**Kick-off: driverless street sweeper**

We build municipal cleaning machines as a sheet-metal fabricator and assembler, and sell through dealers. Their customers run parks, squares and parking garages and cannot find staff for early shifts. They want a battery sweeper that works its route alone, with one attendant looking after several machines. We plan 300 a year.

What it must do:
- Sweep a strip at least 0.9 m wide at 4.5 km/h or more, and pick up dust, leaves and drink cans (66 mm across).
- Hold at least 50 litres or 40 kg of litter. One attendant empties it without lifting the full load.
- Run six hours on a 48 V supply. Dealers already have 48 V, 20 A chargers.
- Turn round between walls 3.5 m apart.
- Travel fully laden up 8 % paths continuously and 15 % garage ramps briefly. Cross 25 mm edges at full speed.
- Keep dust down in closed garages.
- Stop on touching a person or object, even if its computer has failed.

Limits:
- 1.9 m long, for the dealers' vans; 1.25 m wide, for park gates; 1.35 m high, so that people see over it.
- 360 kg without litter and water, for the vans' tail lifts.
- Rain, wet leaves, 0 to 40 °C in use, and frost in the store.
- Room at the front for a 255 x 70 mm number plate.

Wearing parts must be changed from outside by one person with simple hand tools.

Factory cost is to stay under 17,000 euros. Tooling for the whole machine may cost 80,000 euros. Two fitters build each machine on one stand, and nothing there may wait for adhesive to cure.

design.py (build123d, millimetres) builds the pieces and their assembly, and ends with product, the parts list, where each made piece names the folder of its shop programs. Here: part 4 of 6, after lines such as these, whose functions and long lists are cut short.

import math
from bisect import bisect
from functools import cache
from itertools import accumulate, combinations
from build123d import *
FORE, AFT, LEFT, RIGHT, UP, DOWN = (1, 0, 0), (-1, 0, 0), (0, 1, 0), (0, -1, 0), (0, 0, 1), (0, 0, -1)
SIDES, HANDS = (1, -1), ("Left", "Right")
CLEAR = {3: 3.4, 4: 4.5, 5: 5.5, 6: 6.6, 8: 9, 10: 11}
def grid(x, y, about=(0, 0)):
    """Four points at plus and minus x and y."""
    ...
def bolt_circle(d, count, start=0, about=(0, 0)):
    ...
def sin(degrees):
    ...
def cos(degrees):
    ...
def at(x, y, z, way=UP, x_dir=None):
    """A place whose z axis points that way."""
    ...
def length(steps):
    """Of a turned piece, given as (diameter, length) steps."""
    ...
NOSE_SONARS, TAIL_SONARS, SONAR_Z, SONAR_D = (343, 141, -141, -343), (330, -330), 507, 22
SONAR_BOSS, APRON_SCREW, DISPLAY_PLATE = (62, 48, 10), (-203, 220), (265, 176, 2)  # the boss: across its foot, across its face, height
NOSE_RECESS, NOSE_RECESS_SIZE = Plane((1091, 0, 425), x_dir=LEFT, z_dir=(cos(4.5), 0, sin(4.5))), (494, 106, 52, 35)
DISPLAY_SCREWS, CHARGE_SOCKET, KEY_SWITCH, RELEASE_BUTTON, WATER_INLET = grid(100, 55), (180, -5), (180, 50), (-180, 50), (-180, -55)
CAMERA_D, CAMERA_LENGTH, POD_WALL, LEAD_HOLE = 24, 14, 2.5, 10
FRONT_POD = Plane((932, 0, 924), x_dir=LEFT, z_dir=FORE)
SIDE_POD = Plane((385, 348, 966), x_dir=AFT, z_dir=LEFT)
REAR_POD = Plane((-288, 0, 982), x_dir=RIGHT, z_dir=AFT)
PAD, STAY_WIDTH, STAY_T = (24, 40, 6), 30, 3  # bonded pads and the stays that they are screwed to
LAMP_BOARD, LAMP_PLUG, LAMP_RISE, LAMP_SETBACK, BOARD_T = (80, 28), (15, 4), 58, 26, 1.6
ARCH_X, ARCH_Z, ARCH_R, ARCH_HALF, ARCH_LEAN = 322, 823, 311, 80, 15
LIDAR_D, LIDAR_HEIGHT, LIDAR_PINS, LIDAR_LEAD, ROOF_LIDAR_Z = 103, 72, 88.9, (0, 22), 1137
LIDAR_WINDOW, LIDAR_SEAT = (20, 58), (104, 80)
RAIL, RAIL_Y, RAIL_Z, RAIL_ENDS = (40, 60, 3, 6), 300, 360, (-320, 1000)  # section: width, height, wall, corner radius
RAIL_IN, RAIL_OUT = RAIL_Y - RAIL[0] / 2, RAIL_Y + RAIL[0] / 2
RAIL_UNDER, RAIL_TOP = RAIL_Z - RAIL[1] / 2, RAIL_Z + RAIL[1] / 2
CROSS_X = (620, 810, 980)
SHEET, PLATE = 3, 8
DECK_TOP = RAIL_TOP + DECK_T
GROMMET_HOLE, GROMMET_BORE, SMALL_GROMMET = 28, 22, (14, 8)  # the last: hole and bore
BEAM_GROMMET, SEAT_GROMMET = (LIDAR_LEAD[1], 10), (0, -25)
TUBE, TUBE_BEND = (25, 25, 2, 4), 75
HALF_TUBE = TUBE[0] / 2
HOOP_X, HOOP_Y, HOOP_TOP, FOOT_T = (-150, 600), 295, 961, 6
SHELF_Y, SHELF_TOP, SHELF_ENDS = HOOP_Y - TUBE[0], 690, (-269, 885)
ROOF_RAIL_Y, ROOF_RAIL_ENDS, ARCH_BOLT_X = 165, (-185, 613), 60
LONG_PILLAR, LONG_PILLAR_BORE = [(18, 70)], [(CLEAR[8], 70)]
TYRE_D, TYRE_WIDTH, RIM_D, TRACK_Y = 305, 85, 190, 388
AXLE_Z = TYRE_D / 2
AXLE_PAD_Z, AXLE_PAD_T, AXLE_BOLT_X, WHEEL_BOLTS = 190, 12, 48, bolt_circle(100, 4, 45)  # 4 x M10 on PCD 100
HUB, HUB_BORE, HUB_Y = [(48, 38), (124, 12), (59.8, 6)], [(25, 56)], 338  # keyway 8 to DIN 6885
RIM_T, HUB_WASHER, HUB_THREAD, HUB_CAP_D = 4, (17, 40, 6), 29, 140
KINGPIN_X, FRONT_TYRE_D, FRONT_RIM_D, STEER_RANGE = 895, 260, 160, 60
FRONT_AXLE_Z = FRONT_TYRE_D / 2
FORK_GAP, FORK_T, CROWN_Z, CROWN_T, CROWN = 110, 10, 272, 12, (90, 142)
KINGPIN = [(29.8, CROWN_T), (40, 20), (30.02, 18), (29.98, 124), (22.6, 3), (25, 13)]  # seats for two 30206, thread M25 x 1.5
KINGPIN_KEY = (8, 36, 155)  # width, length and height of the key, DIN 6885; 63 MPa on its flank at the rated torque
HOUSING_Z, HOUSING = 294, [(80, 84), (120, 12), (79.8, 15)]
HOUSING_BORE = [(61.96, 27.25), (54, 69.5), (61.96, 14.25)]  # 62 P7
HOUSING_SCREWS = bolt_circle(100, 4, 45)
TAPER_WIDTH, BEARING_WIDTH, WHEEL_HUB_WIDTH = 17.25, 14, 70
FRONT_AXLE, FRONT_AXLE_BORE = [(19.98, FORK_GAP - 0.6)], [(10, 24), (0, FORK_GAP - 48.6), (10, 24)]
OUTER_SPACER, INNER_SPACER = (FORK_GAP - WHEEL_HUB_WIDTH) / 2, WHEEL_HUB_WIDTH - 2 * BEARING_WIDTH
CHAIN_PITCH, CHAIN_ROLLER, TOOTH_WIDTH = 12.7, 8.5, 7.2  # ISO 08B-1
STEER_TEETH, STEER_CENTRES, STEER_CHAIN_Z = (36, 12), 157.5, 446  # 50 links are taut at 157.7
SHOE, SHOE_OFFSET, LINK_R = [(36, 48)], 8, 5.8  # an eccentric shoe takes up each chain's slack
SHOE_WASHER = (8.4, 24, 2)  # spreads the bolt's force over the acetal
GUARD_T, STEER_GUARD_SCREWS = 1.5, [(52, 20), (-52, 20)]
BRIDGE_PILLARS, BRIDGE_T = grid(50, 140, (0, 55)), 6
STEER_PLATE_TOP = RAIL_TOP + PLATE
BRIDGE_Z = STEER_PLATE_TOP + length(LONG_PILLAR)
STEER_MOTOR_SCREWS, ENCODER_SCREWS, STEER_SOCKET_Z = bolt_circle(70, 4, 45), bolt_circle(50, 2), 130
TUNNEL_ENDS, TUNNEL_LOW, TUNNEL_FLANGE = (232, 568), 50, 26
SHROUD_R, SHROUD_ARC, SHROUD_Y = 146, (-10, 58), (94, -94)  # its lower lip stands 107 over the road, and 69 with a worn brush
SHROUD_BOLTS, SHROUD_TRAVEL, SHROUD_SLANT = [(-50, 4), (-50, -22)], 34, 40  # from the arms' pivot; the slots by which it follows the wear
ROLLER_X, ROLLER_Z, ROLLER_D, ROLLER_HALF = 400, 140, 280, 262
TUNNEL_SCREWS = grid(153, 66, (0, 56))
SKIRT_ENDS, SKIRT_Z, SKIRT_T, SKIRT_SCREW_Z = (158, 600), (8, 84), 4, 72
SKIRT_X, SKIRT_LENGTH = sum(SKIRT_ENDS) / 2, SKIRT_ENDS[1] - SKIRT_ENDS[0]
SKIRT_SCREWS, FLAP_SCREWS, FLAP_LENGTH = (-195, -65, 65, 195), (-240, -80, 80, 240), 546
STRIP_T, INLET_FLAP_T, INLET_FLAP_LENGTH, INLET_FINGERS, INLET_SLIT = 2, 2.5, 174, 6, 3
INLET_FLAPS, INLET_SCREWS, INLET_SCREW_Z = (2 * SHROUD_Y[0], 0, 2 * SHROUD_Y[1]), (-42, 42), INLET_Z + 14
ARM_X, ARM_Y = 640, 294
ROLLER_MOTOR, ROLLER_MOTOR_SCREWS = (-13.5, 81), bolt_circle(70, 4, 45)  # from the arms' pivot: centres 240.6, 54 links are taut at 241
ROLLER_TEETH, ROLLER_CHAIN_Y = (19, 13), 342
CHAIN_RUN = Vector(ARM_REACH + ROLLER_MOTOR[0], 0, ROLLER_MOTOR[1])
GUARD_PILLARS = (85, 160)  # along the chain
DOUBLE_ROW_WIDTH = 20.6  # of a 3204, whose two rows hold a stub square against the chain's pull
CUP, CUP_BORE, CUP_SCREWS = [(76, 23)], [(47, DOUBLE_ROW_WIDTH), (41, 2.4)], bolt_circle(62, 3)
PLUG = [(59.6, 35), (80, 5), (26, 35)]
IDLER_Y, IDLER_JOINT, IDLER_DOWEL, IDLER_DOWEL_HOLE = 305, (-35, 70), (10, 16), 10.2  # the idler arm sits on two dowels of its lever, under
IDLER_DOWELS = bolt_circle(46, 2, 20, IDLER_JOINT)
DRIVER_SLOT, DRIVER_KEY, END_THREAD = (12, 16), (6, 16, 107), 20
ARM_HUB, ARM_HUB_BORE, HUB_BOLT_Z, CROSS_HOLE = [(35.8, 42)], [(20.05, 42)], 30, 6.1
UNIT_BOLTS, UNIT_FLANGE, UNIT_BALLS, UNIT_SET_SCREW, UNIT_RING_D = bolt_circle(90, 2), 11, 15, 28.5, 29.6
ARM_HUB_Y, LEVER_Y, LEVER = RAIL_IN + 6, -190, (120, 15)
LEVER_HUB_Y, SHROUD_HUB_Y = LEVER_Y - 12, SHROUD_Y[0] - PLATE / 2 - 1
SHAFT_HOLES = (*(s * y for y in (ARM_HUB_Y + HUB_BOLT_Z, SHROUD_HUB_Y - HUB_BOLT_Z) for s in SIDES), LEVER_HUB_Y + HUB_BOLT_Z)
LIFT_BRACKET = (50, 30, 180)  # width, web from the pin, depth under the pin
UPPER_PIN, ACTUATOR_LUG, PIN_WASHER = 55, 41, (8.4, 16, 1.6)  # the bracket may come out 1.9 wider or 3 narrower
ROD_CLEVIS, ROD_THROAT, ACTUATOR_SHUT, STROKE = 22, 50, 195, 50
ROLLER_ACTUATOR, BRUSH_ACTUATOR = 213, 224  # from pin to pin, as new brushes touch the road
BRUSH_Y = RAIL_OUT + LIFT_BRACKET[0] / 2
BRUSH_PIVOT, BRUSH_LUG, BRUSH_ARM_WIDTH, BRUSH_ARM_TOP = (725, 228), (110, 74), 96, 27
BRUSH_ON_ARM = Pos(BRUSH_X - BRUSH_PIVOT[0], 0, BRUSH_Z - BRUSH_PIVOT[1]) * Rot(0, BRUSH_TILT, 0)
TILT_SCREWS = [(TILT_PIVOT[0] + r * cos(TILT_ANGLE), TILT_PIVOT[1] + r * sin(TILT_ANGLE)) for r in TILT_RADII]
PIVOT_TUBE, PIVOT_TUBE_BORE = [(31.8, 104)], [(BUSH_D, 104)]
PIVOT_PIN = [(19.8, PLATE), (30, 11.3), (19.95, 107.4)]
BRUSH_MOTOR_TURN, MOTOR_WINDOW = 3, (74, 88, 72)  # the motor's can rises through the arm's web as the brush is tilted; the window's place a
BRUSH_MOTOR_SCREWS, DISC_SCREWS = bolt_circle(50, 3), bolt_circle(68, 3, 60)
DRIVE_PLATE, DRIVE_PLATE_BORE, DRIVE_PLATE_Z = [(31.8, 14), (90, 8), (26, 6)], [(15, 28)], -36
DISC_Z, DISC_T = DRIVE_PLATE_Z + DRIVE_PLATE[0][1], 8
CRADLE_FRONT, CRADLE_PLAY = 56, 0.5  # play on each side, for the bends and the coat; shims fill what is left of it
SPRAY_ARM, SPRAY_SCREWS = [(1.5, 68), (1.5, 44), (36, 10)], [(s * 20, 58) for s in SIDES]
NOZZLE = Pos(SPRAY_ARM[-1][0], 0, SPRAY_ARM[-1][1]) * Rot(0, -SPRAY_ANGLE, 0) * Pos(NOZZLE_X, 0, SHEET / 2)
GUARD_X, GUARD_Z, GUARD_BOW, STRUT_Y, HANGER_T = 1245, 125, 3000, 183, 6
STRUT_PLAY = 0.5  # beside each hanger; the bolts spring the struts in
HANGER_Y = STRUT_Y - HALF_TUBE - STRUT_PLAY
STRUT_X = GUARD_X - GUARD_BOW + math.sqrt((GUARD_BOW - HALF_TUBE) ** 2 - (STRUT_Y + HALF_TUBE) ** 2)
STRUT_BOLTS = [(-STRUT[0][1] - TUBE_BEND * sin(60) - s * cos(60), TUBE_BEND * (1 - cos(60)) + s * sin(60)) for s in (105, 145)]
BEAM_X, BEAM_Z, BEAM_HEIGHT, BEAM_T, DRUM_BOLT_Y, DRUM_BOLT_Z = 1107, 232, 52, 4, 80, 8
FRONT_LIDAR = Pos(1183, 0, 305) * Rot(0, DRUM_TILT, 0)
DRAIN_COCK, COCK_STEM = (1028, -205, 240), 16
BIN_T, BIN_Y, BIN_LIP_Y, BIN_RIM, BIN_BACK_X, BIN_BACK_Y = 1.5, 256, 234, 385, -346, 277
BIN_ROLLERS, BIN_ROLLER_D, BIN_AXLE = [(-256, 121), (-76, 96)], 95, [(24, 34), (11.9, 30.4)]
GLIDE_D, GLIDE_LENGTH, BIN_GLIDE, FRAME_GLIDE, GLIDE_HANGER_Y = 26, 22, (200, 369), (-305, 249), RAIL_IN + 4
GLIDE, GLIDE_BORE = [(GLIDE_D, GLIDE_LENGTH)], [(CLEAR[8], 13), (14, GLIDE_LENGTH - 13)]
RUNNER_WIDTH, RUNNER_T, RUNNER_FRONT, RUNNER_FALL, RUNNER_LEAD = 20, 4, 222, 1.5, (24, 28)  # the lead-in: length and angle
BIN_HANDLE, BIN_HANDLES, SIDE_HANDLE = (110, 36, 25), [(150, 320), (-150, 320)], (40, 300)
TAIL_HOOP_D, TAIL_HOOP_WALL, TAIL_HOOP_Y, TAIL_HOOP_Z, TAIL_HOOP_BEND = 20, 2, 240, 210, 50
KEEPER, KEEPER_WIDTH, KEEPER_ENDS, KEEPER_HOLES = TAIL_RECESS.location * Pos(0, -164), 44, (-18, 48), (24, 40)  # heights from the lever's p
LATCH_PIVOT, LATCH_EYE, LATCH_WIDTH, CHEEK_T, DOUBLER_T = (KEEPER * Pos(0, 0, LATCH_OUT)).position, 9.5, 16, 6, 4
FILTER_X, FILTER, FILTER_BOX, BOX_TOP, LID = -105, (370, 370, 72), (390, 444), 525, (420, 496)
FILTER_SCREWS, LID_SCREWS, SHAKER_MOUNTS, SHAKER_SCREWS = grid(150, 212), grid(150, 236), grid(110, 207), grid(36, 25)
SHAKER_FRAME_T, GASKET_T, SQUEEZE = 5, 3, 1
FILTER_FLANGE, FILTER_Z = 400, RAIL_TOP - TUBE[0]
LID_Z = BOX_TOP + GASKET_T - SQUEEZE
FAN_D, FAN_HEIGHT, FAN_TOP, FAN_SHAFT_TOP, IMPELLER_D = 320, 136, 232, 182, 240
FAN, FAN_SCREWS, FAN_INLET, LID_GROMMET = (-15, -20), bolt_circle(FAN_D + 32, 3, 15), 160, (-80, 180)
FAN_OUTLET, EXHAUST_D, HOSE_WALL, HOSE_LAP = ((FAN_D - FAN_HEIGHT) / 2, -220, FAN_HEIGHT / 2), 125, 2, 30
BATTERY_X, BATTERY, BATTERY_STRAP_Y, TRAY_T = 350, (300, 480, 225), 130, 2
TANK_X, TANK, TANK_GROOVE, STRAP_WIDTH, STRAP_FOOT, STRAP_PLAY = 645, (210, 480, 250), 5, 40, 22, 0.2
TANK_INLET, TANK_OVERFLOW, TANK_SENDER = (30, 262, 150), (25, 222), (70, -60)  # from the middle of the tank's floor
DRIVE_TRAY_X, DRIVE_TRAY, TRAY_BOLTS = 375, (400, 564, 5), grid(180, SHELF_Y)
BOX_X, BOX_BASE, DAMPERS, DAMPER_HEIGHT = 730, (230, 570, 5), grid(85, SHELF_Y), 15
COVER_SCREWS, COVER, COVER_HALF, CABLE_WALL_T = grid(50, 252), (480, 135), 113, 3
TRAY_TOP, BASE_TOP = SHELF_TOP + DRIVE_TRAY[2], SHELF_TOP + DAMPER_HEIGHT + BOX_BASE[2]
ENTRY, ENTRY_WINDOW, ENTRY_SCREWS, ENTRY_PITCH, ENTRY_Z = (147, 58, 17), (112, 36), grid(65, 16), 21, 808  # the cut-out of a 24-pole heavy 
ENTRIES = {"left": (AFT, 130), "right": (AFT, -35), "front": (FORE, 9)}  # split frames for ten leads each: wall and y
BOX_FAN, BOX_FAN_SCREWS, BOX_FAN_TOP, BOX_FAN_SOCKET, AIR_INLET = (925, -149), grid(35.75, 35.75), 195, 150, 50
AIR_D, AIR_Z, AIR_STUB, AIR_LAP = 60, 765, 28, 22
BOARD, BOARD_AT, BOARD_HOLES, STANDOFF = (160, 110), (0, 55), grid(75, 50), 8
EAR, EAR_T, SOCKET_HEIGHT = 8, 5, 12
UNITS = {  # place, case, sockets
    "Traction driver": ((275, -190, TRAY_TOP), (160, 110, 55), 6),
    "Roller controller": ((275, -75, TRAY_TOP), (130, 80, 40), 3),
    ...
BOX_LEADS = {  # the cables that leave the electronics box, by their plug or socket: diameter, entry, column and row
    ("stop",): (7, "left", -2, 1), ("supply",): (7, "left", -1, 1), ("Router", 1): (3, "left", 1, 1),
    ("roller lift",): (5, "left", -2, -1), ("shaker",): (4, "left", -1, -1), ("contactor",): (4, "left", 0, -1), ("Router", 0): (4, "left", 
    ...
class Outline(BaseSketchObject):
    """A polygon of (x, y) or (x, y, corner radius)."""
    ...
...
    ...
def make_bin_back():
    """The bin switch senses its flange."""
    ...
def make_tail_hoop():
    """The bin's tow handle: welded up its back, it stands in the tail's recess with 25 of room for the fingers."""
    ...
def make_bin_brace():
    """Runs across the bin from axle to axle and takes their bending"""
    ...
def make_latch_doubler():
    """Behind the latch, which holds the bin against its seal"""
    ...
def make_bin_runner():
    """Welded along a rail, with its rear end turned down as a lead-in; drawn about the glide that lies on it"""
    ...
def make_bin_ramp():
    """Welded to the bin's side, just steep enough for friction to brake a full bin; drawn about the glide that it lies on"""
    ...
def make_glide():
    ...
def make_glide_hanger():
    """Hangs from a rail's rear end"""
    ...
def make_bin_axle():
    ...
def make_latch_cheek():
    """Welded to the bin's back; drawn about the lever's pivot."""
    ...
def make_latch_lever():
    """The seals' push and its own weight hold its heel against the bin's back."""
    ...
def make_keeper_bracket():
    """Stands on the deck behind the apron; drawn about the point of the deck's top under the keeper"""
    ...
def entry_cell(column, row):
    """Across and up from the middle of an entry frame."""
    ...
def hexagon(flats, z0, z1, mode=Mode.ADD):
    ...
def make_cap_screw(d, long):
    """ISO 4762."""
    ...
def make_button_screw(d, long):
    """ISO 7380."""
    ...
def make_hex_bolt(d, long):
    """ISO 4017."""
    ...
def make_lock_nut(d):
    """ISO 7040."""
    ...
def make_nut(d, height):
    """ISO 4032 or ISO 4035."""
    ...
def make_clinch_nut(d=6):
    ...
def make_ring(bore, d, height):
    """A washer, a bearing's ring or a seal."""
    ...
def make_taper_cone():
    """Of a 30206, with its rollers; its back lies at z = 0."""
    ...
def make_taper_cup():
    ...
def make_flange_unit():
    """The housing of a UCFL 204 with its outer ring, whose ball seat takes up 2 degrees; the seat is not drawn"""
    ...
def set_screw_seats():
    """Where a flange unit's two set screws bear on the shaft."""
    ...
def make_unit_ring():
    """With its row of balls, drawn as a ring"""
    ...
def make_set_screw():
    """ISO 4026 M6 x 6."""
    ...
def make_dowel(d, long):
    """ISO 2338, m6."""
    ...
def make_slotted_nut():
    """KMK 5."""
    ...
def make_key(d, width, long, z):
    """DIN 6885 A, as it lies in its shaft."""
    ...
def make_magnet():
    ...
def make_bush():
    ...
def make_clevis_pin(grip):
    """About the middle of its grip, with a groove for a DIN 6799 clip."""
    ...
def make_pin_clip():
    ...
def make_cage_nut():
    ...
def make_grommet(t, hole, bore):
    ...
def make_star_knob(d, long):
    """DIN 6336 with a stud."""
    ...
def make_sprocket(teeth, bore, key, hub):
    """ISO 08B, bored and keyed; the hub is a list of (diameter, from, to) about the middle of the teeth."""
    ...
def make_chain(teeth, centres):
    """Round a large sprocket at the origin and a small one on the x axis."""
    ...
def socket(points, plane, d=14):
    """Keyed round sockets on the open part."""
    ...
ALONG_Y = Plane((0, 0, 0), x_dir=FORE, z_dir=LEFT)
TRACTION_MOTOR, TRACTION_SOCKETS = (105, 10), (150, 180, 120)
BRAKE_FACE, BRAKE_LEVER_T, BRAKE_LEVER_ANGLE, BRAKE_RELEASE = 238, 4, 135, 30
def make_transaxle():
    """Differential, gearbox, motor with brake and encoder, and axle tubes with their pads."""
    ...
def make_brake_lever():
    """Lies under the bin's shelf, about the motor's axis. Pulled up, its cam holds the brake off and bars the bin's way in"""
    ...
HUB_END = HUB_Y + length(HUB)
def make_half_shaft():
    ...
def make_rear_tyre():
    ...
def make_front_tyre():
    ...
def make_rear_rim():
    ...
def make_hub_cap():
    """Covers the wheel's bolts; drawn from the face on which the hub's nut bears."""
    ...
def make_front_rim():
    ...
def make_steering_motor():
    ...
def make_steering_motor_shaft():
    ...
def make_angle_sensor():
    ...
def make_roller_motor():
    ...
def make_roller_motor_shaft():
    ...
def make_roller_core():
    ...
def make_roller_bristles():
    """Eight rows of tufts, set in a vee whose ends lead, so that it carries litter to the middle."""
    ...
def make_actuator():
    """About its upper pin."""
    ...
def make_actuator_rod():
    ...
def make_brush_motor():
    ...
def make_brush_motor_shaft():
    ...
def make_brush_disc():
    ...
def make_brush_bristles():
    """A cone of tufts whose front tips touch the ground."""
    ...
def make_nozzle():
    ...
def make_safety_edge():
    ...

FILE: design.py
def make_lidar():
    with BuildPart() as part:
        boss(LIDAR_D, 0, LIDAR_WINDOW[0])
        boss(LIDAR_D - 8, *LIDAR_WINDOW)
        boss(LIDAR_D, LIDAR_WINDOW[1], LIDAR_HEIGHT)
        fillet(part.edges().sort_by(Axis.Z)[-1], 3)
        boss(4, -2.5, 0, bolt_circle(LIDAR_PINS, 2))
        boss(11, -8, 0, [LIDAR_LEAD])
        drill(6.35, [(0, 0)], reach=9)
    return part.part


def make_camera():
    with BuildPart() as part:
        boss(CAMERA_D, -CAMERA_LENGTH, 0)
        boss(CAMERA_D + 4, 0, 2)
        with Locations((0, 0, -3)):
            Sphere(9)
    return part.part

def make_sonar():
    with BuildPart() as part:
        boss(SONAR_D + 3, 0.2, 2)
        chamfer(part.edges().sort_by(Axis.Z)[-1], 1)
        boss(SONAR_D, -18, 0.2)
        boss(12, -28, -18)
        boss(15, 1.4, 2, mode=Mode.SUBTRACT)
    return part.part


SWITCH_FACE, SWITCH_LENGTH = BIN_RIM + BIN_T + 1.5 - DECK_TOP, 50


def make_bin_switch():
    """Set 1.5 over the bin's flange, and locked by its nut."""
    with BuildPart() as part:
        boss(12, SWITCH_FACE, SWITCH_FACE + SWITCH_LENGTH)
        hexagon(17, 0, 4)
    return part.part


def make_stop_button():
    with BuildPart() as part:
        with BuildSketch(Plane.XZ):
            Outline((0, -48), (10, -48), (10, -20), (11, -20), (11, 0), (15, 0), (15, 14), (11, 18), (11, 24), (20, 27), (20, 36, 4), (0, 38))
        revolve()
    return part.part


def make_charge_socket():
    with BuildPart() as part:
        boss(30, 0, 6)
        boss(22, -16, 0)
        boss(18, -28, -16)
    return part.part


def make_key_switch():
    with BuildPart() as part:
        boss(29, 0, 6)
        boss(22, -16, 0)
        boss(19, -34, -16)
        block((-1, 1), (-5, 5), (2, 6), Mode.SUBTRACT)
    return part.part


def make_release_button():
    with BuildPart() as part:
        boss(29, 0, 6)
        boss(21, 6, 8)
        boss(22, -16, 0)
        boss(19, -34, -16)
    return part.part


def make_panel_nut():
    with BuildPart() as part:
        hexagon(27, 0, 5)
        drill(22, [(0, 0)])
    return part.part


def make_display():
    with BuildPart() as part:
        with BuildSketch():
            RectangleRounded(240, 150, 14)
        extrude(amount=13, taper=12)
        block((-76, 76), (-46, 46), (11, 13), Mode.SUBTRACT)
        boss(18, -14, 0)
        drill(4, DISPLAY_SCREWS, reach=8)
    return part.part


def make_screen():
    with BuildPart() as part:
        block((-76, 76), (-46, 46), (11, 12.5))
    return part.part


def make_bin_roller():
    r = BIN_ROLLER_D / 2
    with BuildPart() as part:
        with BuildSketch(Plane.XZ):
            Outline((6, 0), (14, 0), (16, 5), (r - 12, 5), (r - 10, 1), (r, 1, 8), (r, 29, 8), (r - 10, 29), (r - 12, 25), (16, 25), (14, 30), (6, 30))
        revolve()
    return part.part


def make_bin_handle():
    """A closed pocket behind a flange, with a lip for the fingers."""
    long, high, deep = BIN_HANDLE
    with BuildPart() as part:
        with BuildSketch():
            RectangleRounded(long, high, 8)
        extrude(amount=-deep)
        with BuildSketch():
            RectangleRounded(long - 2, high - 2, 7)
        extrude(amount=1 - deep, mode=Mode.SUBTRACT)
        with BuildSketch():
            RectangleRounded(long + 16, high + 16, 12)
            with Locations((0, -4)):
                RectangleRounded(long - 4, high - 12, 6, mode=Mode.SUBTRACT)
        extrude(amount=BIN_T)
    return part.part


def make_latch_grip():
    with BuildPart() as part:
        with BuildSketch(Plane.XY.offset(-4)):
            RectangleRounded(LATCH_WIDTH + 6, 32, 8)
        extrude(amount=88)
        block(*[(-0.485 * v, 0.485 * v) for v in (LATCH_WIDTH, PLATE)], (0, 88), Mode.SUBTRACT)  # stretched 3 % over the lever
    return part.part


def make_filter():
    (long, wide, height), pleats = FILTER, 48
    folds = [((k / pleats - 0.5) * (long - 28), 6 + (height - 16) * (k % 2)) for k in range(pleats + 1)]
    with BuildPart() as part:
        with BuildSketch():
            Rectangle(long, wide)
            Rectangle(long - 30, wide - 30, mode=Mode.SUBTRACT)
        extrude(amount=height)
        with BuildSketch():
            RectangleRounded(FILTER_FLANGE, FILTER_FLANGE, 6)
            Rectangle(long - 30, wide - 30, mode=Mode.SUBTRACT)
        extrude(amount=RAIL_TOP - GASKET_T + SQUEEZE - FILTER_Z)
        with BuildSketch(Plane.XZ):
            Outline(*[(x, z - 4) for x, z in folds], *[(x, z + 4) for x, z in folds[::-1]])
        extrude(amount=wide / 2 - 14, both=True)
    return part.part


SHAKER_AXIS, SHAKER_SOCKET_X = 34, -25


def make_shaker_motor():
    with BuildPart() as part:
        block((-44, 44), (-33, 33), (0, EAR_T))
        block((-14, 14), (-33, 33), (0, 20))
        boss(52, -45, 40, [(0, -SHAKER_AXIS)], ALONG_Y)
        socket([(0, SHAKER_AXIS)], Plane((SHAKER_SOCKET_X, 0, 0), x_dir=RIGHT, z_dir=AFT), 10)
        boss(8.1, 10, 40, [(0, -SHAKER_AXIS)], ALONG_Y, Mode.SUBTRACT)
        drill(CLEAR[4], SHAKER_SCREWS)
    return part.part


def make_shaker_weight():
    with BuildPart() as part:
        boss(8, 10.1, 56)
        boss(32, 43, 55, [(0, 9)])
    return part.part


def make_fan():
    """Volute with its inlet below and its outlet to the right, each behind a finger guard, and the motor on top."""
    x, y, z = FAN_OUTLET
    with BuildPart() as part:
        for wall, z0, z1, mode in ((0, 0, FAN_HEIGHT, Mode.ADD), (2, 2, FAN_HEIGHT - 2, Mode.SUBTRACT)):
            boss(FAN_D - 2 * wall, z0, z1, mode=mode)
            block((x - z + wall, x + z - wall - 1), (wall - FAN_D / 2 - 15, 0), (z0, z1), mode)
            boss(EXHAUST_D - 2 * wall, FAN_D / 2 + 10, -y, [(x, z)], Plane.XZ, mode)
        with BuildSketch(Plane.XZ.offset(-y)):
            with Locations((x, z)):
                with GridLocations(8, 0, 15, 1):
                    Rectangle(1.5, EXHAUST_D)
                Circle(EXHAUST_D / 2 - 1, mode=Mode.INTERSECT)
        extrude(amount=-4)
        with BuildSketch():
            with PolarLocations(FAN_D / 2 + 10, 3, start_angle=15):
                RectangleRounded(36, 26, 6)
        extrude(amount=2)
        boss(100, FAN_HEIGHT, FAN_TOP)
        socket([(0, 0)], Plane.XY.offset(FAN_TOP), 16)
        drill(FAN_INLET, [(0, 0)], reach=3)
        with Locations((0, 0, 1)), GridLocations(8, 0, 19, 1):
            Box(1.5, FAN_INLET + 2, 2)
        boss(14.1, FAN_HEIGHT - 4, FAN_SHAFT_TOP, mode=Mode.SUBTRACT)
        drill(CLEAR[6], FAN_SCREWS, reach=3)
    return part.part


def make_impeller():
    with BuildPart() as part:
        boss(IMPELLER_D, 6, 8)
        drill(FAN_INLET, [(0, 0)])
        with BuildSketch(Plane.XY.offset(8)):
            with PolarLocations((FAN_INLET + IMPELLER_D) / 4, 12):
                Rectangle(45, 2, rotation=40)
        extrude(amount=64)
        boss(IMPELLER_D, 72, 74)
        boss(14, 72, FAN_SHAFT_TOP - 0.1)
    return part.part


def make_hose(bore, moves, heading):
    with BuildPart() as part:
        with BuildSketch(Plane((0, 0, 0), x_dir=Vector(UP).cross(Vector(heading)), z_dir=heading)):
            Circle(bore / 2 + HOSE_WALL)
            holes(bore - 0.4)  # stretched over its stubs
        sweep(path=bent_path(moves, heading, DOWN))
    return part.part


def make_hose_clip(bore):
    d = bore + 2 * HOSE_WALL - 0.6
    with BuildPart() as part:
        boss(d + 1.6, -6, 6)
        block((-d / 2 - 10, 2 - d / 2), (-11, 11), (-6, 6))
        drill(d, [(0, 0)])
    return part.part


def make_box_fan():
    """A filter can with a square screwed foot, the fan's motor on spokes over it, and a spigot."""
    with BuildPart() as part:
        with BuildSketch():
            RectangleRounded(84, 84, 6)
            holes(CLEAR[4], *BOX_FAN_SCREWS)
        extrude(amount=EAR_T)
        boss(82, 0, 170)
        boss(AIR_D, 170, BOX_FAN_TOP)
        socket([(0, BOX_FAN_SOCKET)], Plane((-40, 0, 0), x_dir=RIGHT, z_dir=AFT), 10)
        for d, z0, z1 in ((AIR_INLET, 0, EAR_T), (78, EAR_T, 168), (AIR_D - 4, 168, BOX_FAN_TOP)):
            boss(d, z0, z1, mode=Mode.SUBTRACT)
        with Locations((0, 0, 152)), PolarLocations(20, 3):
            Box(40, 3, 6)
        boss(28, 142, 156)
        boss(4.1, 142, 153, mode=Mode.SUBTRACT)
    return part.part


def make_box_impeller():
    with BuildPart() as part:
        boss(28, 124, 141.9)
        boss(4, 141, 152.9)
        with Locations((0, 0, 133)), PolarLocations(24, 7):
            Box(26, 16, 1.2, rotation=(40, 0, 0))
    return part.part


def make_air_cartridge():
    with BuildPart() as part:
        boss(60, EAR_T, 112)
        boss(AIR_INLET, EAR_T, 109, mode=Mode.SUBTRACT)
    return part.part


def make_entry_frame():
    """It opens along its length, so that leads are laid in with their plugs on; the split is not drawn"""
    with BuildPart() as part:
        with BuildSketch():
            RectangleRounded(*ENTRY[:2], 5)
            Rectangle(5 * ENTRY_PITCH, 2 * ENTRY_PITCH, mode=Mode.SUBTRACT)
            holes(5, *ENTRY_SCREWS)
        extrude(amount=-ENTRY[2])
    return part.part


def make_entry_grommets(entry):
    """A frame's ten slit or blind grommets, which seal and grip its leads, drawn as one block"""
    with BuildPart() as part:
        with BuildSketch(Plane.YZ):
            Rectangle(5 * ENTRY_PITCH, 2 * ENTRY_PITCH)
            for d, name, *cell in BOX_LEADS.values():
                if name == entry:
                    holes(d, entry_cell(*cell))
        extrude(amount=-ENTRY[2], dir=ENTRIES[entry][0])
    return part.part


BATTERY_SOCKETS = [(y, 190) for y in (215, 175, 75, -175, -215)]  # plus, minus, CAN, key, charge


def make_battery():
    with BuildPart() as part:
        Box(*BATTERY, align=(Align.CENTER, Align.CENTER, Align.MIN))
        fillet(part.edges().filter_by(Axis.Y).group_by(Axis.Z)[-1], 6)
        socket([(-y, z) for y, z in BATTERY_SOCKETS], Plane((-BATTERY[0] / 2, 0, 0), x_dir=RIGHT, z_dir=AFT), 20)
        for s in SIDES:
            block((-60, 60), (s * BATTERY[1] / 2, s * (BATTERY[1] / 2 + 14)), (160, 174))
    return part.part


def make_tank():
    """The strap lies in a groove across its top. It is filled through a hose from the tail until its overflow runs."""
    (long, wide, height), (x, y, z) = TANK, TANK_INLET
    with BuildPart() as part:
        Box(*TANK, align=(Align.CENTER, Align.CENTER, Align.MIN))
        fillet(part.edges(), 18)
        block((-long, long), [s * (STRAP_WIDTH / 2 + STRAP_PLAY) for s in SIDES], (height - TANK_GROOVE, height), Mode.SUBTRACT)
        block((x, x + 22), (wide / 2 - 1, y + 10), (z - 10, z + 10))
        boss(14, x - SOCKET_HEIGHT, x, [(y, z)], Plane.YZ)
        boss(12, wide / 2 - 1, wide / 2 + SOCKET_HEIGHT, [TANK_OVERFLOW], Plane.XZ)
        socket([TANK_SENDER], Plane.XY.offset(height), 12)
        socket([(-200, 30)], Plane.YZ.offset(long / 2), 12)
    return part.part


def make_water_inlet():
    with BuildPart() as part:
        boss(32, 0, 6)
        boss(22, -16, 0)
        boss(14, -28, -16)
        boss(9, -28, 3, mode=Mode.SUBTRACT)
    return part.part


def make_drain_cock():
    with BuildPart() as part:
        boss(9, -24, 0)
        boss(12, -12, 0)
        hexagon(19, 0, 2 * COCK_STEM)
        boss(16, 0, 44)
        boss(11, 30, 44, mode=Mode.SUBTRACT)
        boss(6.1, -10, 4, [(0, COCK_STEM)], Plane.XZ, Mode.SUBTRACT)
    return part.part


def make_cock_handle():
    """On its stem, about the middle of the cock."""
    with BuildPart() as part:
        boss(6, -3.9, 10)
        boss(12, 9.6, 18)
        with BuildSketch(Plane.XY.offset(11)):
            SlotOverall(30, 6)
        extrude(amount=9)
    return part.part


def make_aerial():
    with BuildPart() as part:
        boss(80, 0, 16)
        fillet(part.edges().sort_by(Axis.Z)[-1], 8)
    return part.part


def unit_sockets(name):
    _, (long, wide, _), count = UNITS[name]
    pitch = (max(long, wide) - 22) / (count - 1)
    row = [((k - (count - 1) / 2) * pitch, 14 * (-1) ** k * (pitch < 19)) for k in range(count)]  # close sockets are staggered
    return [p[::-1] if wide > long else p for p in row]


def make_unit(name):
    """A finned case with two ears, and a row of sockets on top."""
    long, wide, height = UNITS[name][1]
    with BuildPart() as part:
        with BuildSketch():
            RectangleRounded(long, wide, 4)
        extrude(amount=height)
        with BuildSketch():
            RectangleRounded(long + 4 * EAR, 30, 4)
            holes(CLEAR[4], (long / 2 + EAR, 0), (-long / 2 - EAR, 0))
        extrude(amount=EAR_T)
        with Locations(*[(0, s * wide / 2, z) for s in SIDES for z in range(10, height - 4, 7)]):
            Box(long, 10, 3.5, mode=Mode.SUBTRACT)
        socket(unit_sockets(name), Plane.XY.offset(height))
    return part.part


# ================================================================ Assembly

def placed(piece, *places):
    return [(place.location if isinstance(place, Plane) else place) * piece for place in places]


def outward(x, y, z):
    """A place on each side, its z axis pointing out."""
    return [at(x, s * y, z, (0, s, 0)) for s in SIDES]


def pair(x, y, z):
    return [Pos(x, s * y, z) for s in SIDES]


def on(frames, z=0, points=((0, 0),), flip=False):
    """Places at these points of each frame, at this height, upright or upside down."""
    frames = [frames] if isinstance(frames, Location) else frames
    return [frame * Pos(x, y, z) * Rot(180 * flip, 0, 0) for frame in frames for x, y in points]


if __name__ == "__main__":
    ground, upright = Pos(), Rot(0, -90, 0)
    axle_ends, axle_bolts = outward(0, 0, AXLE_Z), grid(AXLE_BOLT_X, RAIL_Y)
    brake_lever = Pos(TRACTION_MOTOR[0], BRAKE_FACE + 0.1, AXLE_Z - TRACTION_MOTOR[1])
    kingpin, front_wheel = Pos(KINGPIN_X, 0, 0), at(KINGPIN_X, 0, FRONT_AXLE_Z, LEFT)
    lower_cone_z = CROWN_Z + length(KINGPIN[:2])
    upper_cone_z = lower_cone_z + 2 * TAPER_WIDTH + HOUSING_BORE[1][1]
    tapers = on(kingpin, lower_cone_z) + on(kingpin, upper_cone_z, flip=True)
    steering_motor = Pos(KINGPIN_X, STEER_CENTRES, BRIDGE_Z + BRIDGE_T)
    steering_pinion = Pos(KINGPIN_X, STEER_CENTRES, STEER_CHAIN_Z)
    arm_face = ARM_Y + PLATE
    roller, cups = at(ROLLER_X, 0, ROLLER_Z, LEFT, CHAIN_RUN), [at(ROLLER_X, arm_face, ROLLER_Z, LEFT), at(ROLLER_X, -IDLER_Y - PLATE, ROLLER_Z, RIGHT)]
    flange_units, idler_joint = on(outward(ARM_X, RAIL_IN - PLATE, ROLLER_Z), flip=True), at(ARM_X, -IDLER_Y, ROLLER_Z, RIGHT)
    set_screws = [unit * seat for unit in flange_units for seat in set_screw_seats()]
    shroud_bolts = both(*[at(ARM_X + x, SHROUD_Y[0] + PLATE / 2, ROLLER_Z + z, LEFT) for x, z in SHROUD_BOLTS])
    driver = roller * Pos(0, 0, ROLLER_HALF - PLUG[0][1])
    ball_bearings = on(front_wheel, INNER_SPACER / 2) + on(front_wheel, -INNER_SPACER / 2, flip=True)
    roller_motor = at(ARM_X + ROLLER_MOTOR[0], ARM_Y, ROLLER_Z + ROLLER_MOTOR[1], RIGHT)
    roller_shaft = at(*roller_motor.position, RIGHT, CHAIN_RUN)
    roller_ends = on(roller, ROLLER_CHAIN_Y + TOOTH_WIDTH / 2, [(0, 0), (CHAIN_RUN.length, 0)]) + on(cups[1], DOUBLE_ROW_WIDTH)
    guard_pillars = [(s, 0) for s in GUARD_PILLARS]
    skirt_y = RAIL_IN + SHEET
    tunnel_screws = both(*[at(ROLLER_X + x, skirt_y, ROLLER_Z + z, LEFT) for x, z in TUNNEL_SCREWS])
    skirt_screws = both(*[at(SKIRT_X + x, skirt_y + SKIRT_T + STRIP_T, SKIRT_SCREW_Z, LEFT) for x in SKIRT_SCREWS])
    flap_screws = [at(TUNNEL_ENDS[0] - SKIRT_T - STRIP_T, y, SKIRT_SCREW_Z, AFT) for y in FLAP_SCREWS]
    inlet_screws = [at(TUNNEL_ENDS[1] + INLET_FLAP_T + STRIP_T, flap + y, INLET_SCREW_Z, FORE) for flap in INLET_FLAPS for y in INLET_SCREWS]
    shoes = on(kingpin * STEER_SHOE, BRIDGE_Z - length(SHOE)) + on(roller * ROLLER_SHOE, arm_face)
    brush_arms, brush_pivots = pair(BRUSH_PIVOT[0], BRUSH_Y, BRUSH_PIVOT[1]), outward(BRUSH_PIVOT[0], BRUSH_Y, BRUSH_PIVOT[1])
    pivot_pins = outward(BRUSH_PIVOT[0], RAIL_IN - PLATE, BRUSH_PIVOT[1])
    brushes = [arm * BRUSH_ON_ARM for arm in brush_arms]
    tilt_screws = [b * p for b in brushes for p in both(*[at(x, BRUSH_ARM_WIDTH / 2, z, LEFT) for x, z in TILT_SCREWS])]
    brush_motors, spray_arms = [b * Rot(0, 0, BRUSH_MOTOR_TURN) for b in brushes], on(brushes, 0, [(CRADLE_FRONT, 0)])
    nozzles, spray_screws = [arm * NOZZLE for arm in spray_arms], [arm * at(SHEET, y, z, FORE) for arm in spray_arms for y, z in SPRAY_SCREWS]
    rod_ends = [Pos(ARM_X + LEVER[0], LEVER_Y, ROLLER_Z + LEVER[1])] + [arm * Pos(BRUSH_LUG[0], 0, BRUSH_LUG[1]) for arm in brush_arms]
    actuators = on(rod_ends[0], ROLLER_ACTUATOR) + on(rod_ends[1:], BRUSH_ACTUATOR)
    upper_pins, lower_pins = ([p * Rot(90 * s, 0, 0) for p, s in zip(places, (-1, -1, 1))] for places in (actuators, rod_ends))
    pin_shift = (LIFT_BRACKET[0] - UPPER_PIN) / 2 + PIN_WASHER[2]
    guard_bar = Pos(Vector(GUARD_X, 0, GUARD_Z) - guard_path() @ 0.5)
    strut_bolts = [p for x, z in STRUT_BOLTS for p in outward(STRUT_X + x, STRUT_Y + HALF_TUBE, GUARD_Z + z)]
    drum_bolts = [at(BEAM_X - BEAM_T, s * DRUM_BOLT_Y, BEAM_Z + DRUM_BOLT_Z, AFT) for s in SIDES]
    cock, cock_stem = at(*DRAIN_COCK, FORE), Pos(DRAIN_COCK) * Pos(COCK_STEM, 0, 0) * Rot(0, 0, 90)
    bin_axles = [at(x, s * BIN_Y, z, (0, s, 0)) for s in SIDES for x, z in BIN_ROLLERS]
    bin_handles = [at(BIN_BACK_X, y, z, AFT, RIGHT) for y, z in BIN_HANDLES] + both(at(SIDE_HANDLE[0], BIN_Y, SIDE_HANDLE[1], LEFT, AFT))
    bin_glides, frame_glides = outward(BIN_GLIDE[0], BIN_Y, BIN_GLIDE[1]), on(outward(FRAME_GLIDE[0], GLIDE_HANGER_Y, FRAME_GLIDE[1]), flip=True)
    falling, bin_way = Rot(0, -RUNNER_FALL, 0), (-cos(RUNNER_FALL), 0, -sin(RUNNER_FALL))
    latch, latch_pin = Pos(LATCH_PIVOT), at(*LATCH_PIVOT, LEFT, DOWN)
    filter_box, fan = Pos(FILTER_X, 0, 0), Pos(FILTER_X + FAN[0], FAN[1], LID_Z + SHEET)
    shaker_z = FILTER_Z + FILTER[2] - SQUEEZE + SHAKER_FRAME_T
    drive_tray, box, board = Pos(DRIVE_TRAY_X, 0, 0), Pos(BOX_X, 0, 0), Pos(BOX_X + BOARD_AT[0], BOARD_AT[1], BASE_TOP)
    entries = {name: at(BOX_X + way[0] * (COVER_HALF - CABLE_WALL_T), y, ENTRY_Z, way) for name, (way, y) in ENTRIES.items()}
    box_fan = Pos(*BOX_FAN, STEER_PLATE_TOP)
    lidars, arch_bolts = [Pos(ARCH_X, 0, ROOF_LIDAR_Z), FRONT_LIDAR], grid(ARCH_BOLT_X, ROOF_RAIL_Y, (ARCH_X, 0))
    pads, spacers, rests = ([place for name, stay in STAYS.items() if stay[-1] == kind for place in both(stay_seat(name))] for kind in ("pad", "screw", "hook"))
    lamp_boards = on(lamp_holders(), -LAMP_SETBACK, [(0, LAMP_RISE)])
    cameras = [FRONT_POD.location, *both(SIDE_POD), REAR_POD.location]
    sonar_places = [p.location for p in sonars("nose")] + [p.offset(SONAR_BOSS[2]).location for p in sonars("tail")] + both(*sonars("flank"))

    assembly = Compound(children=[
        *placed(make_frame_rail(), *pair(0, RAIL_Y, RAIL_Z)),  # Frame rail
        *placed(make_cross_member(), *[Pos(x, 0, RAIL_Z) * Rot(0, 0, 90) for x in CROSS_X]),  # Cross member
        Pos(0, 0, RAIL_TOP) * make_deck(),  # Deck-1
        *placed(make_axle_post(), *[p * upright for p in pair(0, RAIL_Y, AXLE_PAD_Z + PLATE)]),  # Axle post
        *placed(make_axle_foot(), *pair(0, RAIL_Y, AXLE_PAD_Z)),  # Axle foot
        *placed(make_pivot_plate(), *pair(ARM_X, RAIL_IN - PLATE / 2, ROLLER_Z)),  # Pivot plate
        *placed(make_pivot_pin(), *pivot_pins),  # Pivot pin
        *placed(make_lift_bracket(), *actuators),  # Lift bracket
        Pos(KINGPIN_X, 0, RAIL_TOP) * make_steering_plate(),  # Steering plate-1
        *placed(make_stop_post(), *[p * upright for p in on(kingpin, CROWN_Z, STOP_POSTS)]),  # Stop post
        Pos(TUNNEL_ENDS[0], 0, 0) * make_tunnel_rear(),  # Tunnel rear-1
        Pos(TUNNEL_ENDS[1], 0, 0) * Rot(0, 0, 180) * make_tunnel_front(),  # Tunnel front-1
        *placed(make_clinch_nut(), *on(tunnel_screws, -2 * SHEET, flip=True)),  # Tunnel nut
        *placed(make_clinch_nut(), *on(flap_screws, -STRIP_T - SKIRT_T - SHEET, flip=True)),  # Flap nut
        *placed(make_clinch_nut(), *on(inlet_screws, -STRIP_T - INLET_FLAP_T - SHEET, flip=True)),  # Inlet nut
        *placed(make_tunnel_cheek(), *pair(ROLLER_X, RAIL_IN + SHEET / 2, RAIL_UNDER)),  # Tunnel cheek
        *placed(make_bin_runner(), *[p * falling for p in pair(BIN_GLIDE[0], RAIL_IN - RUNNER_WIDTH / 2, BIN_GLIDE[1])]),  # Bin runner
        *placed(make_glide_hanger(), *pair(FRAME_GLIDE[0], GLIDE_HANGER_Y + HANGER_T / 2, FRAME_GLIDE[1])),  # Glide hanger
        *placed(make_glide(), *frame_glides),  # Frame glide
        *placed(make_cap_screw(8, 30), *on(frame_glides, GLIDE_BORE[0][1])),  # Frame glide screw
        *placed(make_lock_nut(8), *on(frame_glides, -HANGER_T, flip=True)),  # Frame glide nut
        *placed(make_guard_hanger(), *pair(CROSS_X[2], HANGER_Y - HANGER_T / 2, RAIL_UNDER)),  # Guard hanger
        Pos(BEAM_X, 0, BEAM_Z) * make_front_beam(),  # Front beam-1
        cock * make_cock_tab(),  # Cock tab-1
        Pos(NOSE_RECESS.origin.X, 0, STEER_PLATE_TOP) * make_nose_bracket(),  # Nose bracket-1
        Pos(KEEPER.position.X, 0, DECK_TOP) * make_keeper_bracket(),  # Keeper bracket-1
        *placed(make_stay("Waist stay"), *stay_places("Waist stay")),  # Waist stay
        *placed(make_stay("Cheek stay"), *stay_places("Cheek stay")),  # Cheek stay

        *placed(make_hoop_foot(), *FEET),  # Hoop foot
        *placed(make_hoop(), *[Pos(x, -HOOP_Y, DECK_TOP + FOOT_T) for x in HOOP_X]),  # Hoop
        *placed(make_shelf_rail(), *pair(0, SHELF_Y, SHELF_TOP - HALF_TUBE)),  # Shelf rail
        *placed(make_roof_rail(), *pair(0, ROOF_RAIL_Y, HOOP_TOP + HALF_TUBE)),  # Roof rail
        *placed(make_stay("Shoulder stay"), *stay_places("Shoulder stay")),  # Shoulder stay
        *placed(make_stay("Belt stay"), *stay_places("Belt stay")),  # Belt stay
        *placed(make_stay("Roof stay"), *stay_places("Roof stay")),  # Roof stay
        *placed(make_stay("Tail stay"), *stay_places("Tail stay")),  # Tail stay
        *placed(make_stay("Button stay"), *stay_places("Button stay")),  # Button stay
        *placed(make_stay("Rear roof stay"), *stay_places("Rear roof stay")),  # Rear roof stay
        *placed(make_stay("Canopy stay"), *stay_places("Canopy stay")),  # Canopy stay
        *placed(make_stay("Canopy rest"), *stay_places("Canopy rest")),  # Canopy rest
        *placed(make_cage_nut(), *on(spacers, -STAY_T, flip=True)),  # Stay nut
        *placed(make_small_sleeve(), *on(drive_tray, SHELF_TOP - TUBE[1], TRAY_BOLTS), *on(box, SHELF_TOP - TUBE[1], DAMPERS)),  # Shelf sleeve
        *placed(make_large_sleeve(), *on(ground, HOOP_TOP, arch_bolts)),  # Roof sleeve
        *placed(make_cap_screw(6, 12), *on(ground, DECK_TOP + FOOT_T, FOOT_HOLES)),  # Foot screw

        Pos(0, 0, AXLE_Z) * make_transaxle(),  # Transaxle-1
        *placed(make_half_shaft(), *axle_ends),  # Half shaft
        brake_lever * make_brake_lever(),  # Brake lever-1
        *placed(make_hex_bolt(10, 35), *on(ground, AXLE_PAD_Z + PLATE, axle_bolts)),  # Axle bolt
        *placed(make_lock_nut(10), *on(ground, AXLE_PAD_Z - AXLE_PAD_T, axle_bolts, flip=True)),  # Axle nut
        *placed(make_wheel_hub(), *on(axle_ends, HUB_Y)),  # Wheel hub
        *placed(make_ring(*HUB_WASHER), *on(axle_ends, HUB_END)),  # Hub washer
        *placed(make_lock_nut(16), *on(axle_ends, HUB_END + HUB_WASHER[2])),  # Hub nut
        *placed(make_rear_rim(), *on(axle_ends, TRACK_Y)),  # Rear rim
        *placed(make_rear_tyre(), *on(axle_ends, TRACK_Y)),  # Rear tyre
        *placed(make_hex_bolt(10, 16), *on(axle_ends, TRACK_Y + RIM_T, WHEEL_BOLTS)),  # Wheel bolt
        *placed(make_hub_cap(), *on(axle_ends, HUB_END + HUB_WASHER[2])),  # Hub cap

        Pos(KINGPIN_X, 0, HOUSING_Z) * make_kingpin_housing(),  # Kingpin housing-1
        *placed(make_cap_screw(8, 20), *on(kingpin, STEER_PLATE_TOP, HOUSING_SCREWS)),  # Housing screw
        *placed(make_taper_cup(), *tapers),  # Taper cup
        *placed(make_taper_cone(), *tapers),  # Taper cone
        Pos(KINGPIN_X, 0, HOUSING_Z + 1) * make_ring(40, 62, 7),  # Kingpin seal-1
        Pos(KINGPIN_X, 0, CROWN_Z) * make_kingpin(),  # Kingpin-1
        Pos(KINGPIN_X, 0, CROWN_Z) * make_fork_crown(),  # Fork crown-1
        *placed(make_fork_leg(), *pair(KINGPIN_X, (FORK_GAP + FORK_T) / 2, FRONT_AXLE_Z)),  # Fork leg
        Pos(KINGPIN_X, 0, CROWN_Z) * make_key(30, *KINGPIN_KEY),  # Kingpin key-1
        Pos(KINGPIN_X, 0, STEER_CHAIN_Z) * make_sprocket(STEER_TEETH[0], 30, 8, [(42, upper_cone_z - STEER_CHAIN_Z, 0), (56, upper_cone_z + 2 - STEER_CHAIN_Z, 0)]),  # Steering sprocket-1
        Pos(KINGPIN_X, 0, STEER_CHAIN_Z + TOOTH_WIDTH / 2) * make_slotted_nut(),  # Kingpin nut-1
        Pos(KINGPIN_X, 0, CROWN_Z + length(KINGPIN)) * make_magnet(),  # Sensor magnet-1
        *placed(make_long_pillar(), *on(kingpin, STEER_PLATE_TOP, BRIDGE_PILLARS)),  # Bridge pillar
        Pos(KINGPIN_X, 0, BRIDGE_Z) * make_steering_bridge(),  # Steering bridge-1

        *placed(make_cap_screw(8, 90), *on(kingpin, BRIDGE_Z + BRIDGE_T, BRIDGE_PILLARS)),  # Bridge screw
        steering_motor * make_steering_motor(),  # Steering motor-1
        steering_motor * make_steering_motor_shaft(),  # Steering motor shaft-1
        *placed(make_cap_screw(6, 16), *on(steering_motor, -BRIDGE_T, STEER_MOTOR_SCREWS, flip=True)),  # Steering motor screw
        steering_pinion * make_sprocket(STEER_TEETH[1], 20, 6, [(35, 0, 18)]),  # Steering pinion-1
        *placed(make_ring(8.4, 24, 2), *on(steering_pinion, -TOOTH_WIDTH / 2, flip=True)),  # Pinion washer
        *placed(make_cap_screw(8, 16), *on(steering_pinion, -TOOTH_WIDTH / 2 - 2, flip=True)),  # Pinion screw
        Pos(KINGPIN_X, 0, STEER_CHAIN_Z) * Rot(0, 0, 90) * make_chain(STEER_TEETH, STEER_CENTRES),  # Steering chain-1
        Pos(KINGPIN_X, 0, BRIDGE_Z + BRIDGE_T) * make_angle_sensor(),  # Angle sensor-1
        *placed(make_cap_screw(4, 10), *on(kingpin, BRIDGE_Z + BRIDGE_T + EAR_T, ENCODER_SCREWS)),  # Sensor screw
        *placed(make_chain_shoe(), *on(shoes, 0, [(-SHOE_OFFSET, 0)])),  # Chain shoe
        *placed(make_ring(*SHOE_WASHER), *on(shoes[0], flip=True), *on(shoes[1], length(SHOE))),  # Shoe washer
        *placed(make_ring(*PIN_WASHER), *on(shoes[1], -PLATE, flip=True)),  # Slot washer
        *placed(make_hex_bolt(8, 70), *on(shoes[0], -SHOE_WASHER[2], flip=True), *on(shoes[1], -PLATE - PIN_WASHER[2], flip=True)),  # Shoe bolt
        *placed(make_lock_nut(8), *on(shoes[0], length(SHOE) + BRIDGE_T), *on(shoes[1], length(SHOE) + SHOE_WASHER[2])),  # Shoe nut
        Pos(KINGPIN_X, 0, BRIDGE_Z + BRIDGE_T) * make_steering_guard(),  # Steering guard-1
        *placed(make_button_screw(5, 8), *on(kingpin, BRIDGE_Z + BRIDGE_T + GUARD_T, STEER_GUARD_SCREWS)),  # Steering guard screw
        front_wheel * make_front_rim(),  # Front rim-1
        front_wheel * make_front_tyre(),  # Front tyre-1
        front_wheel * Pos(0, 0, -length(FRONT_AXLE) / 2) * make_front_axle(),  # Front axle-1
        front_wheel * Pos(0, 0, -INNER_SPACER / 2) * make_inner_spacer(),  # Inner spacer-1
        *placed(make_outer_spacer(), *outward(KINGPIN_X, WHEEL_HUB_WIDTH / 2, FRONT_AXLE_Z)),  # Outer spacer
        *placed(make_hex_bolt(10, 25), *outward(KINGPIN_X, FORK_GAP / 2 + FORK_T, FRONT_AXLE_Z)),  # Fork bolt
        *placed(make_ring(20, 28.6, BEARING_WIDTH), *ball_bearings),  # Inner ring
        *placed(make_ring(29.2, 47, BEARING_WIDTH), *ball_bearings),  # Outer ring

        Pos(ROLLER_X, RAIL_IN + SHEET / 2, ROLLER_Z) * make_tunnel_side(),  # Tunnel side-1
        Pos(ROLLER_X, -RAIL_IN - SHEET / 2, ROLLER_Z) * make_brush_door(),  # Brush door-1
        *placed(make_button_screw(6, 10), *tunnel_screws[:4]),  # Tunnel screw
        *placed(make_cap_screw(6, 8), *on(tunnel_screws[4:6], -SHEET)),  # Door peg
        *placed(make_star_knob(6, 15), *tunnel_screws[6:]),  # Door knob
        *placed(make_clinch_nut(), *on(skirt_screws, -STRIP_T - SKIRT_T - SHEET, flip=True)),  # Skirt nut
        *placed(make_skirt(), *pair(SKIRT_X, skirt_y + SKIRT_T / 2, SKIRT_SCREW_Z)),  # Skirt
        *placed(make_skirt_strip(), *pair(SKIRT_X, skirt_y + SKIRT_T + STRIP_T / 2, SKIRT_SCREW_Z)),  # Skirt strip
        *placed(make_button_screw(6, 16), *skirt_screws),  # Skirt screw
        at(TUNNEL_ENDS[0] - SKIRT_T / 2, 0, SKIRT_SCREW_Z, UP, LEFT) * make_flap(),  # Flap-1
        at(TUNNEL_ENDS[0] - SKIRT_T - STRIP_T / 2, 0, SKIRT_SCREW_Z, UP, LEFT) * make_flap_strip(),  # Flap strip-1
        *placed(make_button_screw(6, 16), *flap_screws),  # Flap screw
        *placed(make_inlet_flap(), *[at(TUNNEL_ENDS[1] + INLET_FLAP_T / 2, y, INLET_SCREW_Z, UP, LEFT) for y in INLET_FLAPS]),  # Inlet flap
        *placed(make_inlet_strip(), *[at(TUNNEL_ENDS[1] + INLET_FLAP_T + STRIP_T / 2, y, INLET_SCREW_Z, UP, LEFT) for y in INLET_FLAPS]),  # Inlet strip
        *placed(make_button_screw(6, 12), *inlet_screws),  # Inlet screw
        *placed(make_flange_unit(), *flange_units),  # Flange unit
        *placed(make_unit_ring(), *flange_units),  # Unit ring
        *placed(make_set_screw(), *on(set_screws, 6)),  # Set screw
        *placed(make_hex_bolt(10, 35), *on(flange_units, -PLATE, UNIT_BOLTS, flip=True)),  # Flange bolt
        *placed(make_lock_nut(10), *on(flange_units, UNIT_FLANGE, UNIT_BOLTS)),  # Flange nut
        at(ARM_X, 0, ROLLER_Z, FORE) * make_torque_shaft(),  # Torque shaft-1
        *placed(make_arm_hub(), *outward(ARM_X, ARM_HUB_Y, ROLLER_Z), at(ARM_X, LEVER_HUB_Y, ROLLER_Z, LEFT)),  # Arm hub
        *placed(make_shroud_hub(), *on(outward(ARM_X, SHROUD_HUB_Y, ROLLER_Z), flip=True)),  # Shroud hub
        *placed(make_cap_screw(6, 45), *[at(ARM_X + ARM_HUB[0][0] / 2, y, ROLLER_Z, FORE) for y in SHAFT_HOLES]),  # Cross bolt
        *placed(make_lock_nut(6), *[at(ARM_X - ARM_HUB[0][0] / 2, y, ROLLER_Z, AFT) for y in SHAFT_HOLES]),  # Cross nut
        Pos(ARM_X, ARM_Y + PLATE / 2, ROLLER_Z) * make_drive_arm(),  # Drive arm-1
        Pos(ARM_X, PLATE / 2 - IDLER_Y, ROLLER_Z) * make_idler_lever(),  # Idler lever-1
        *placed(make_dowel(*IDLER_DOWEL), *on(idler_joint, -PLATE, IDLER_DOWELS)),  # Idler dowel
        Pos(ARM_X, -IDLER_Y - PLATE / 2, ROLLER_Z) * make_idler_arm(),  # Idler arm-1
        idler_joint * Pos(*IDLER_JOINT, PLATE) * make_star_knob(8, 20),  # Idler knob-1
        Pos(ARM_X, LEVER_Y, ROLLER_Z) * make_lift_lever(),  # Lift lever-1
        *placed(make_shroud_lever(), *pair(ARM_X, SHROUD_Y[0] - PLATE, ROLLER_Z)),  # Shroud lever
        *placed(make_shroud_rib(), *pair(ARM_X, SHROUD_Y[0], ROLLER_Z)),  # Shroud rib
        *placed(make_ring(*PIN_WASHER), *shroud_bolts),  # Shroud washer
        *placed(make_hex_bolt(8, 20), *on(shroud_bolts, PIN_WASHER[2])),  # Shroud bolt
        Pos(ROLLER_X, 0, ROLLER_Z) * make_roller_shroud(),  # Roller shroud-1
        *placed(make_bearing_cup(), *cups),  # Bearing cup
        *placed(make_roller_inner_ring(), *cups),  # Roller inner ring
        *placed(make_roller_outer_ring(), *cups),  # Roller outer ring
        *placed(make_cap_screw(6, 30), *on(cups, length(CUP), CUP_SCREWS)),  # Cup screw
        driver * make_roller_driver(),  # Roller driver-1
        driver * make_key(20, *DRIVER_KEY),  # Driver key-1
        opposite(driver) * make_roller_idler(),  # Roller idler-1
        roller * make_roller_core(),  # Roller core-1
        roller * make_roller_bristles(),  # Roller bristles-1
        roller * Pos(0, 0, ROLLER_CHAIN_Y) * make_sprocket(ROLLER_TEETH[0], 20, 6, [(28, arm_face + DOUBLE_ROW_WIDTH - ROLLER_CHAIN_Y, 0), (44, -14, 0)]),  # Roller sprocket-1
        roller_motor * make_roller_motor(),  # Roller motor-1
        roller_shaft * make_roller_motor_shaft(),  # Roller motor shaft-1
        *placed(make_cap_screw(6, 20), *on(roller_motor, -PLATE, ROLLER_MOTOR_SCREWS, flip=True)),  # Roller motor screw
        roller_shaft * Pos(0, 0, ARM_Y - ROLLER_CHAIN_Y) * make_sprocket(ROLLER_TEETH[1], 20, 6, [(37, 0, 21)]),  # Roller pinion-1
        *placed(make_ring(8.4, 24, 2), *roller_ends),  # End washer
        *placed(make_hex_bolt(8, 16), *on(roller_ends, 2)),  # End bolt
        roller * Pos(0, 0, ROLLER_CHAIN_Y) * make_chain(ROLLER_TEETH, CHAIN_RUN.length),  # Roller chain-1
        *placed(make_long_pillar(), *on(roller, arm_face, guard_pillars)),  # Guard pillar
        roller * Pos(0, 0, arm_face + length(LONG_PILLAR)) * make_chain_guard(),  # Chain guard-1
        *placed(make_cap_screw(8, 80), *on(roller, arm_face + length(LONG_PILLAR) + TRAY_T, guard_pillars)),  # Guard screw

        *placed(make_actuator(), *actuators),  # Actuator
        *placed(make_actuator_rod(), *rod_ends),  # Actuator rod
        *placed(make_clevis_pin(UPPER_PIN), *on(upper_pins, pin_shift)),  # Upper pin
        *placed(make_ring(*PIN_WASHER), *on(upper_pins, LIFT_BRACKET[0] / 2)),  # Head washer
        *placed(make_ring(*PIN_WASHER), *on(upper_pins, -LIFT_BRACKET[0] / 2, flip=True)),  # Clip washer
        *placed(make_pin_clip(), *on(upper_pins, pin_shift - UPPER_PIN / 2 - 0.82)),  # Upper clip
        *placed(make_clevis_pin(ROD_CLEVIS), *lower_pins),  # Lower pin
        *placed(make_pin_clip(), *on(lower_pins, -ROD_CLEVIS / 2 - 0.82)),  # Lower clip

        *placed(make_brush_arm(), *brush_arms),  # Brush arm
        *placed(make_brush_lug(), *rod_ends[1:]),  # Brush lug
        *placed(make_pivot_tube(), *on(brush_pivots, -length(PIVOT_TUBE) / 2)),  # Pivot tube
        *placed(make_bush(), *on(brush_pivots, length(PIVOT_TUBE) / 2)),  # Outer bush
        *placed(make_bush(), *on(brush_pivots, -length(PIVOT_TUBE) / 2, flip=True)),  # Inner bush
        *placed(make_ring(8.4, 30, 1.5), *on(pivot_pins, length(PIVOT_PIN))),  # Pivot washer
        *placed(make_hex_bolt(8, 16), *on(pivot_pins, length(PIVOT_PIN) + 1.5)),  # Pivot bolt
        *placed(make_motor_cradle(), *brushes),  # Motor cradle
        *placed(make_spray_arm(), *spray_arms),  # Spray arm
        *placed(make_button_screw(6, 10), *spray_screws),  # Spray screw
        *placed(make_clinch_nut(), *on(spray_screws, -2 * SHEET, flip=True)),  # Spray nut
        *placed(make_nozzle(), *nozzles),  # Nozzle
        *placed(make_nut(8, 4), *on(nozzles, -SHEET, flip=True)),  # Nozzle nut
        *placed(make_button_screw(6, 10), *tilt_screws),  # Tilt screw
        *placed(make_ring(6.4, 16, CRADLE_PLAY), *on(tilt_screws, -SHEET, flip=True)),  # Tilt shim
        *placed(make_clinch_nut(), *on(tilt_screws, -2 * SHEET - CRADLE_PLAY, flip=True)),  # Tilt nut
        *placed(make_brush_motor(), *on(brush_motors, SHEET)),  # Brush motor
        *placed(make_brush_motor_shaft(), *brushes),  # Brush motor shaft
        *placed(make_cap_screw(6, 12), *on(brush_motors, 0, BRUSH_MOTOR_SCREWS, flip=True)),  # Brush motor screw
        *placed(make_drive_plate(), *on(brushes, DRIVE_PLATE_Z)),  # Drive plate
        *placed(make_ring(6.4, 18, 1.6), *on(brushes, DRIVE_PLATE_Z, flip=True)),  # Plate washer
        *placed(make_cap_screw(6, 12), *on(brushes, DRIVE_PLATE_Z - 1.6, flip=True)),  # Plate screw
        *placed(make_brush_disc(), *on(brushes, DISC_Z)),  # Brush disc
        *placed(make_brush_bristles(), *on(brushes, DISC_Z)),  # Brush bristles
        *placed(make_cap_screw(6, 16), *on(brushes, DISC_Z - DISC_T, DISC_SCREWS, flip=True)),  # Disc screw

        guard_bar * make_guard_bar(),  # Guard bar-1
        guard_bar * make_safety_edge(),  # Safety edge-1
        *placed(make_guard_strut(), *pair(STRUT_X, STRUT_Y, GUARD_Z)),  # Guard strut
        at(STRUT_X - 2, STRUT_Y, GUARD_Z, FORE) * make_ring(4, 6.5, TUBE[0] + 2),  # Cable sleeve-1
        *placed(make_large_sleeve(), *on(strut_bolts, -TUBE[0])),  # Strut sleeve
        *placed(make_hex_bolt(8, 45), *strut_bolts),  # Strut bolt
        *placed(make_lock_nut(8), *on(strut_bolts, -TUBE[0] - STRUT_PLAY - HANGER_T, flip=True)),  # Strut nut
        DRUM_BACK * make_drum_back(),  # Drum back-1
        at(BEAM_X + BEAM_T, BEAM_GROMMET[0], BEAM_Z + BEAM_GROMMET[1], AFT) * make_grommet(2 * BEAM_T, *SMALL_GROMMET),  # Beam grommet-1
        FRONT_LIDAR * make_drum_wall(),  # Drum wall-1
        FRONT_LIDAR * make_drum_lid(),  # Drum lid-1
        FRONT_LIDAR * make_drum_shelf(),  # Drum shelf-1
        *placed(make_hex_bolt(8, 20), *drum_bolts),  # Drum bolt
        *placed(make_lock_nut(8), *on(drum_bolts, -2 * BEAM_T, flip=True)),  # Drum nut

        ground * make_bin_floor(),  # Bin floor-1
        ground * make_left_bin_side(),  # Left bin side-1
        ground * make_right_bin_side(),  # Right bin side-1
        Pos(BIN_BACK_X, 0, 0) * make_bin_back(),  # Bin back-1
        *placed(make_bin_axle(), *bin_axles),  # Bin axle
        *placed(make_bin_brace(), *[Pos(x, 0, z) * Rot(0, 0, 90) for x, z in BIN_ROLLERS]),  # Bin brace
        *placed(make_bin_ramp(), *[p * falling for p in pair(FRAME_GLIDE[0], BIN_Y + GLIDE_LENGTH / 2, FRAME_GLIDE[1])]),  # Bin ramp
        *placed(make_bin_handle(), *bin_handles),  # Bin handle
        Pos(BIN_BACK_X - TAIL_HOOP_D / 2, -TAIL_HOOP_Y, TAIL_HOOP_Z) * make_tail_hoop(),  # Tail hoop-1
        *placed(make_glide(), *bin_glides),  # Bin glide
        *placed(make_cap_screw(8, 25), *on(bin_glides, GLIDE_BORE[0][1])),  # Bin glide screw
        *placed(make_lock_nut(8), *on(bin_glides, -BIN_T, flip=True)),  # Bin glide nut
        *placed(make_bin_roller(), *on(bin_axles, BIN_AXLE[0][1] + 0.2)),  # Bin roller
        *placed(make_ring(6.4, 18, 1.6), *on(bin_axles, length(BIN_AXLE))),  # Roller washer
        *placed(make_button_screw(6, 12), *on(bin_axles, length(BIN_AXLE) + 1.6)),  # Roller screw
        *placed(make_latch_cheek(), *pair(LATCH_PIVOT.X, (PLATE + CHEEK_T + 1) / 2, LATCH_PIVOT.Z)),  # Latch cheek
        Pos(BIN_BACK_X + BIN_T, 0, BIN_RIM - 2) * make_latch_doubler(),  # Latch doubler-1
        latch * make_latch_lever(),  # Latch lever-1
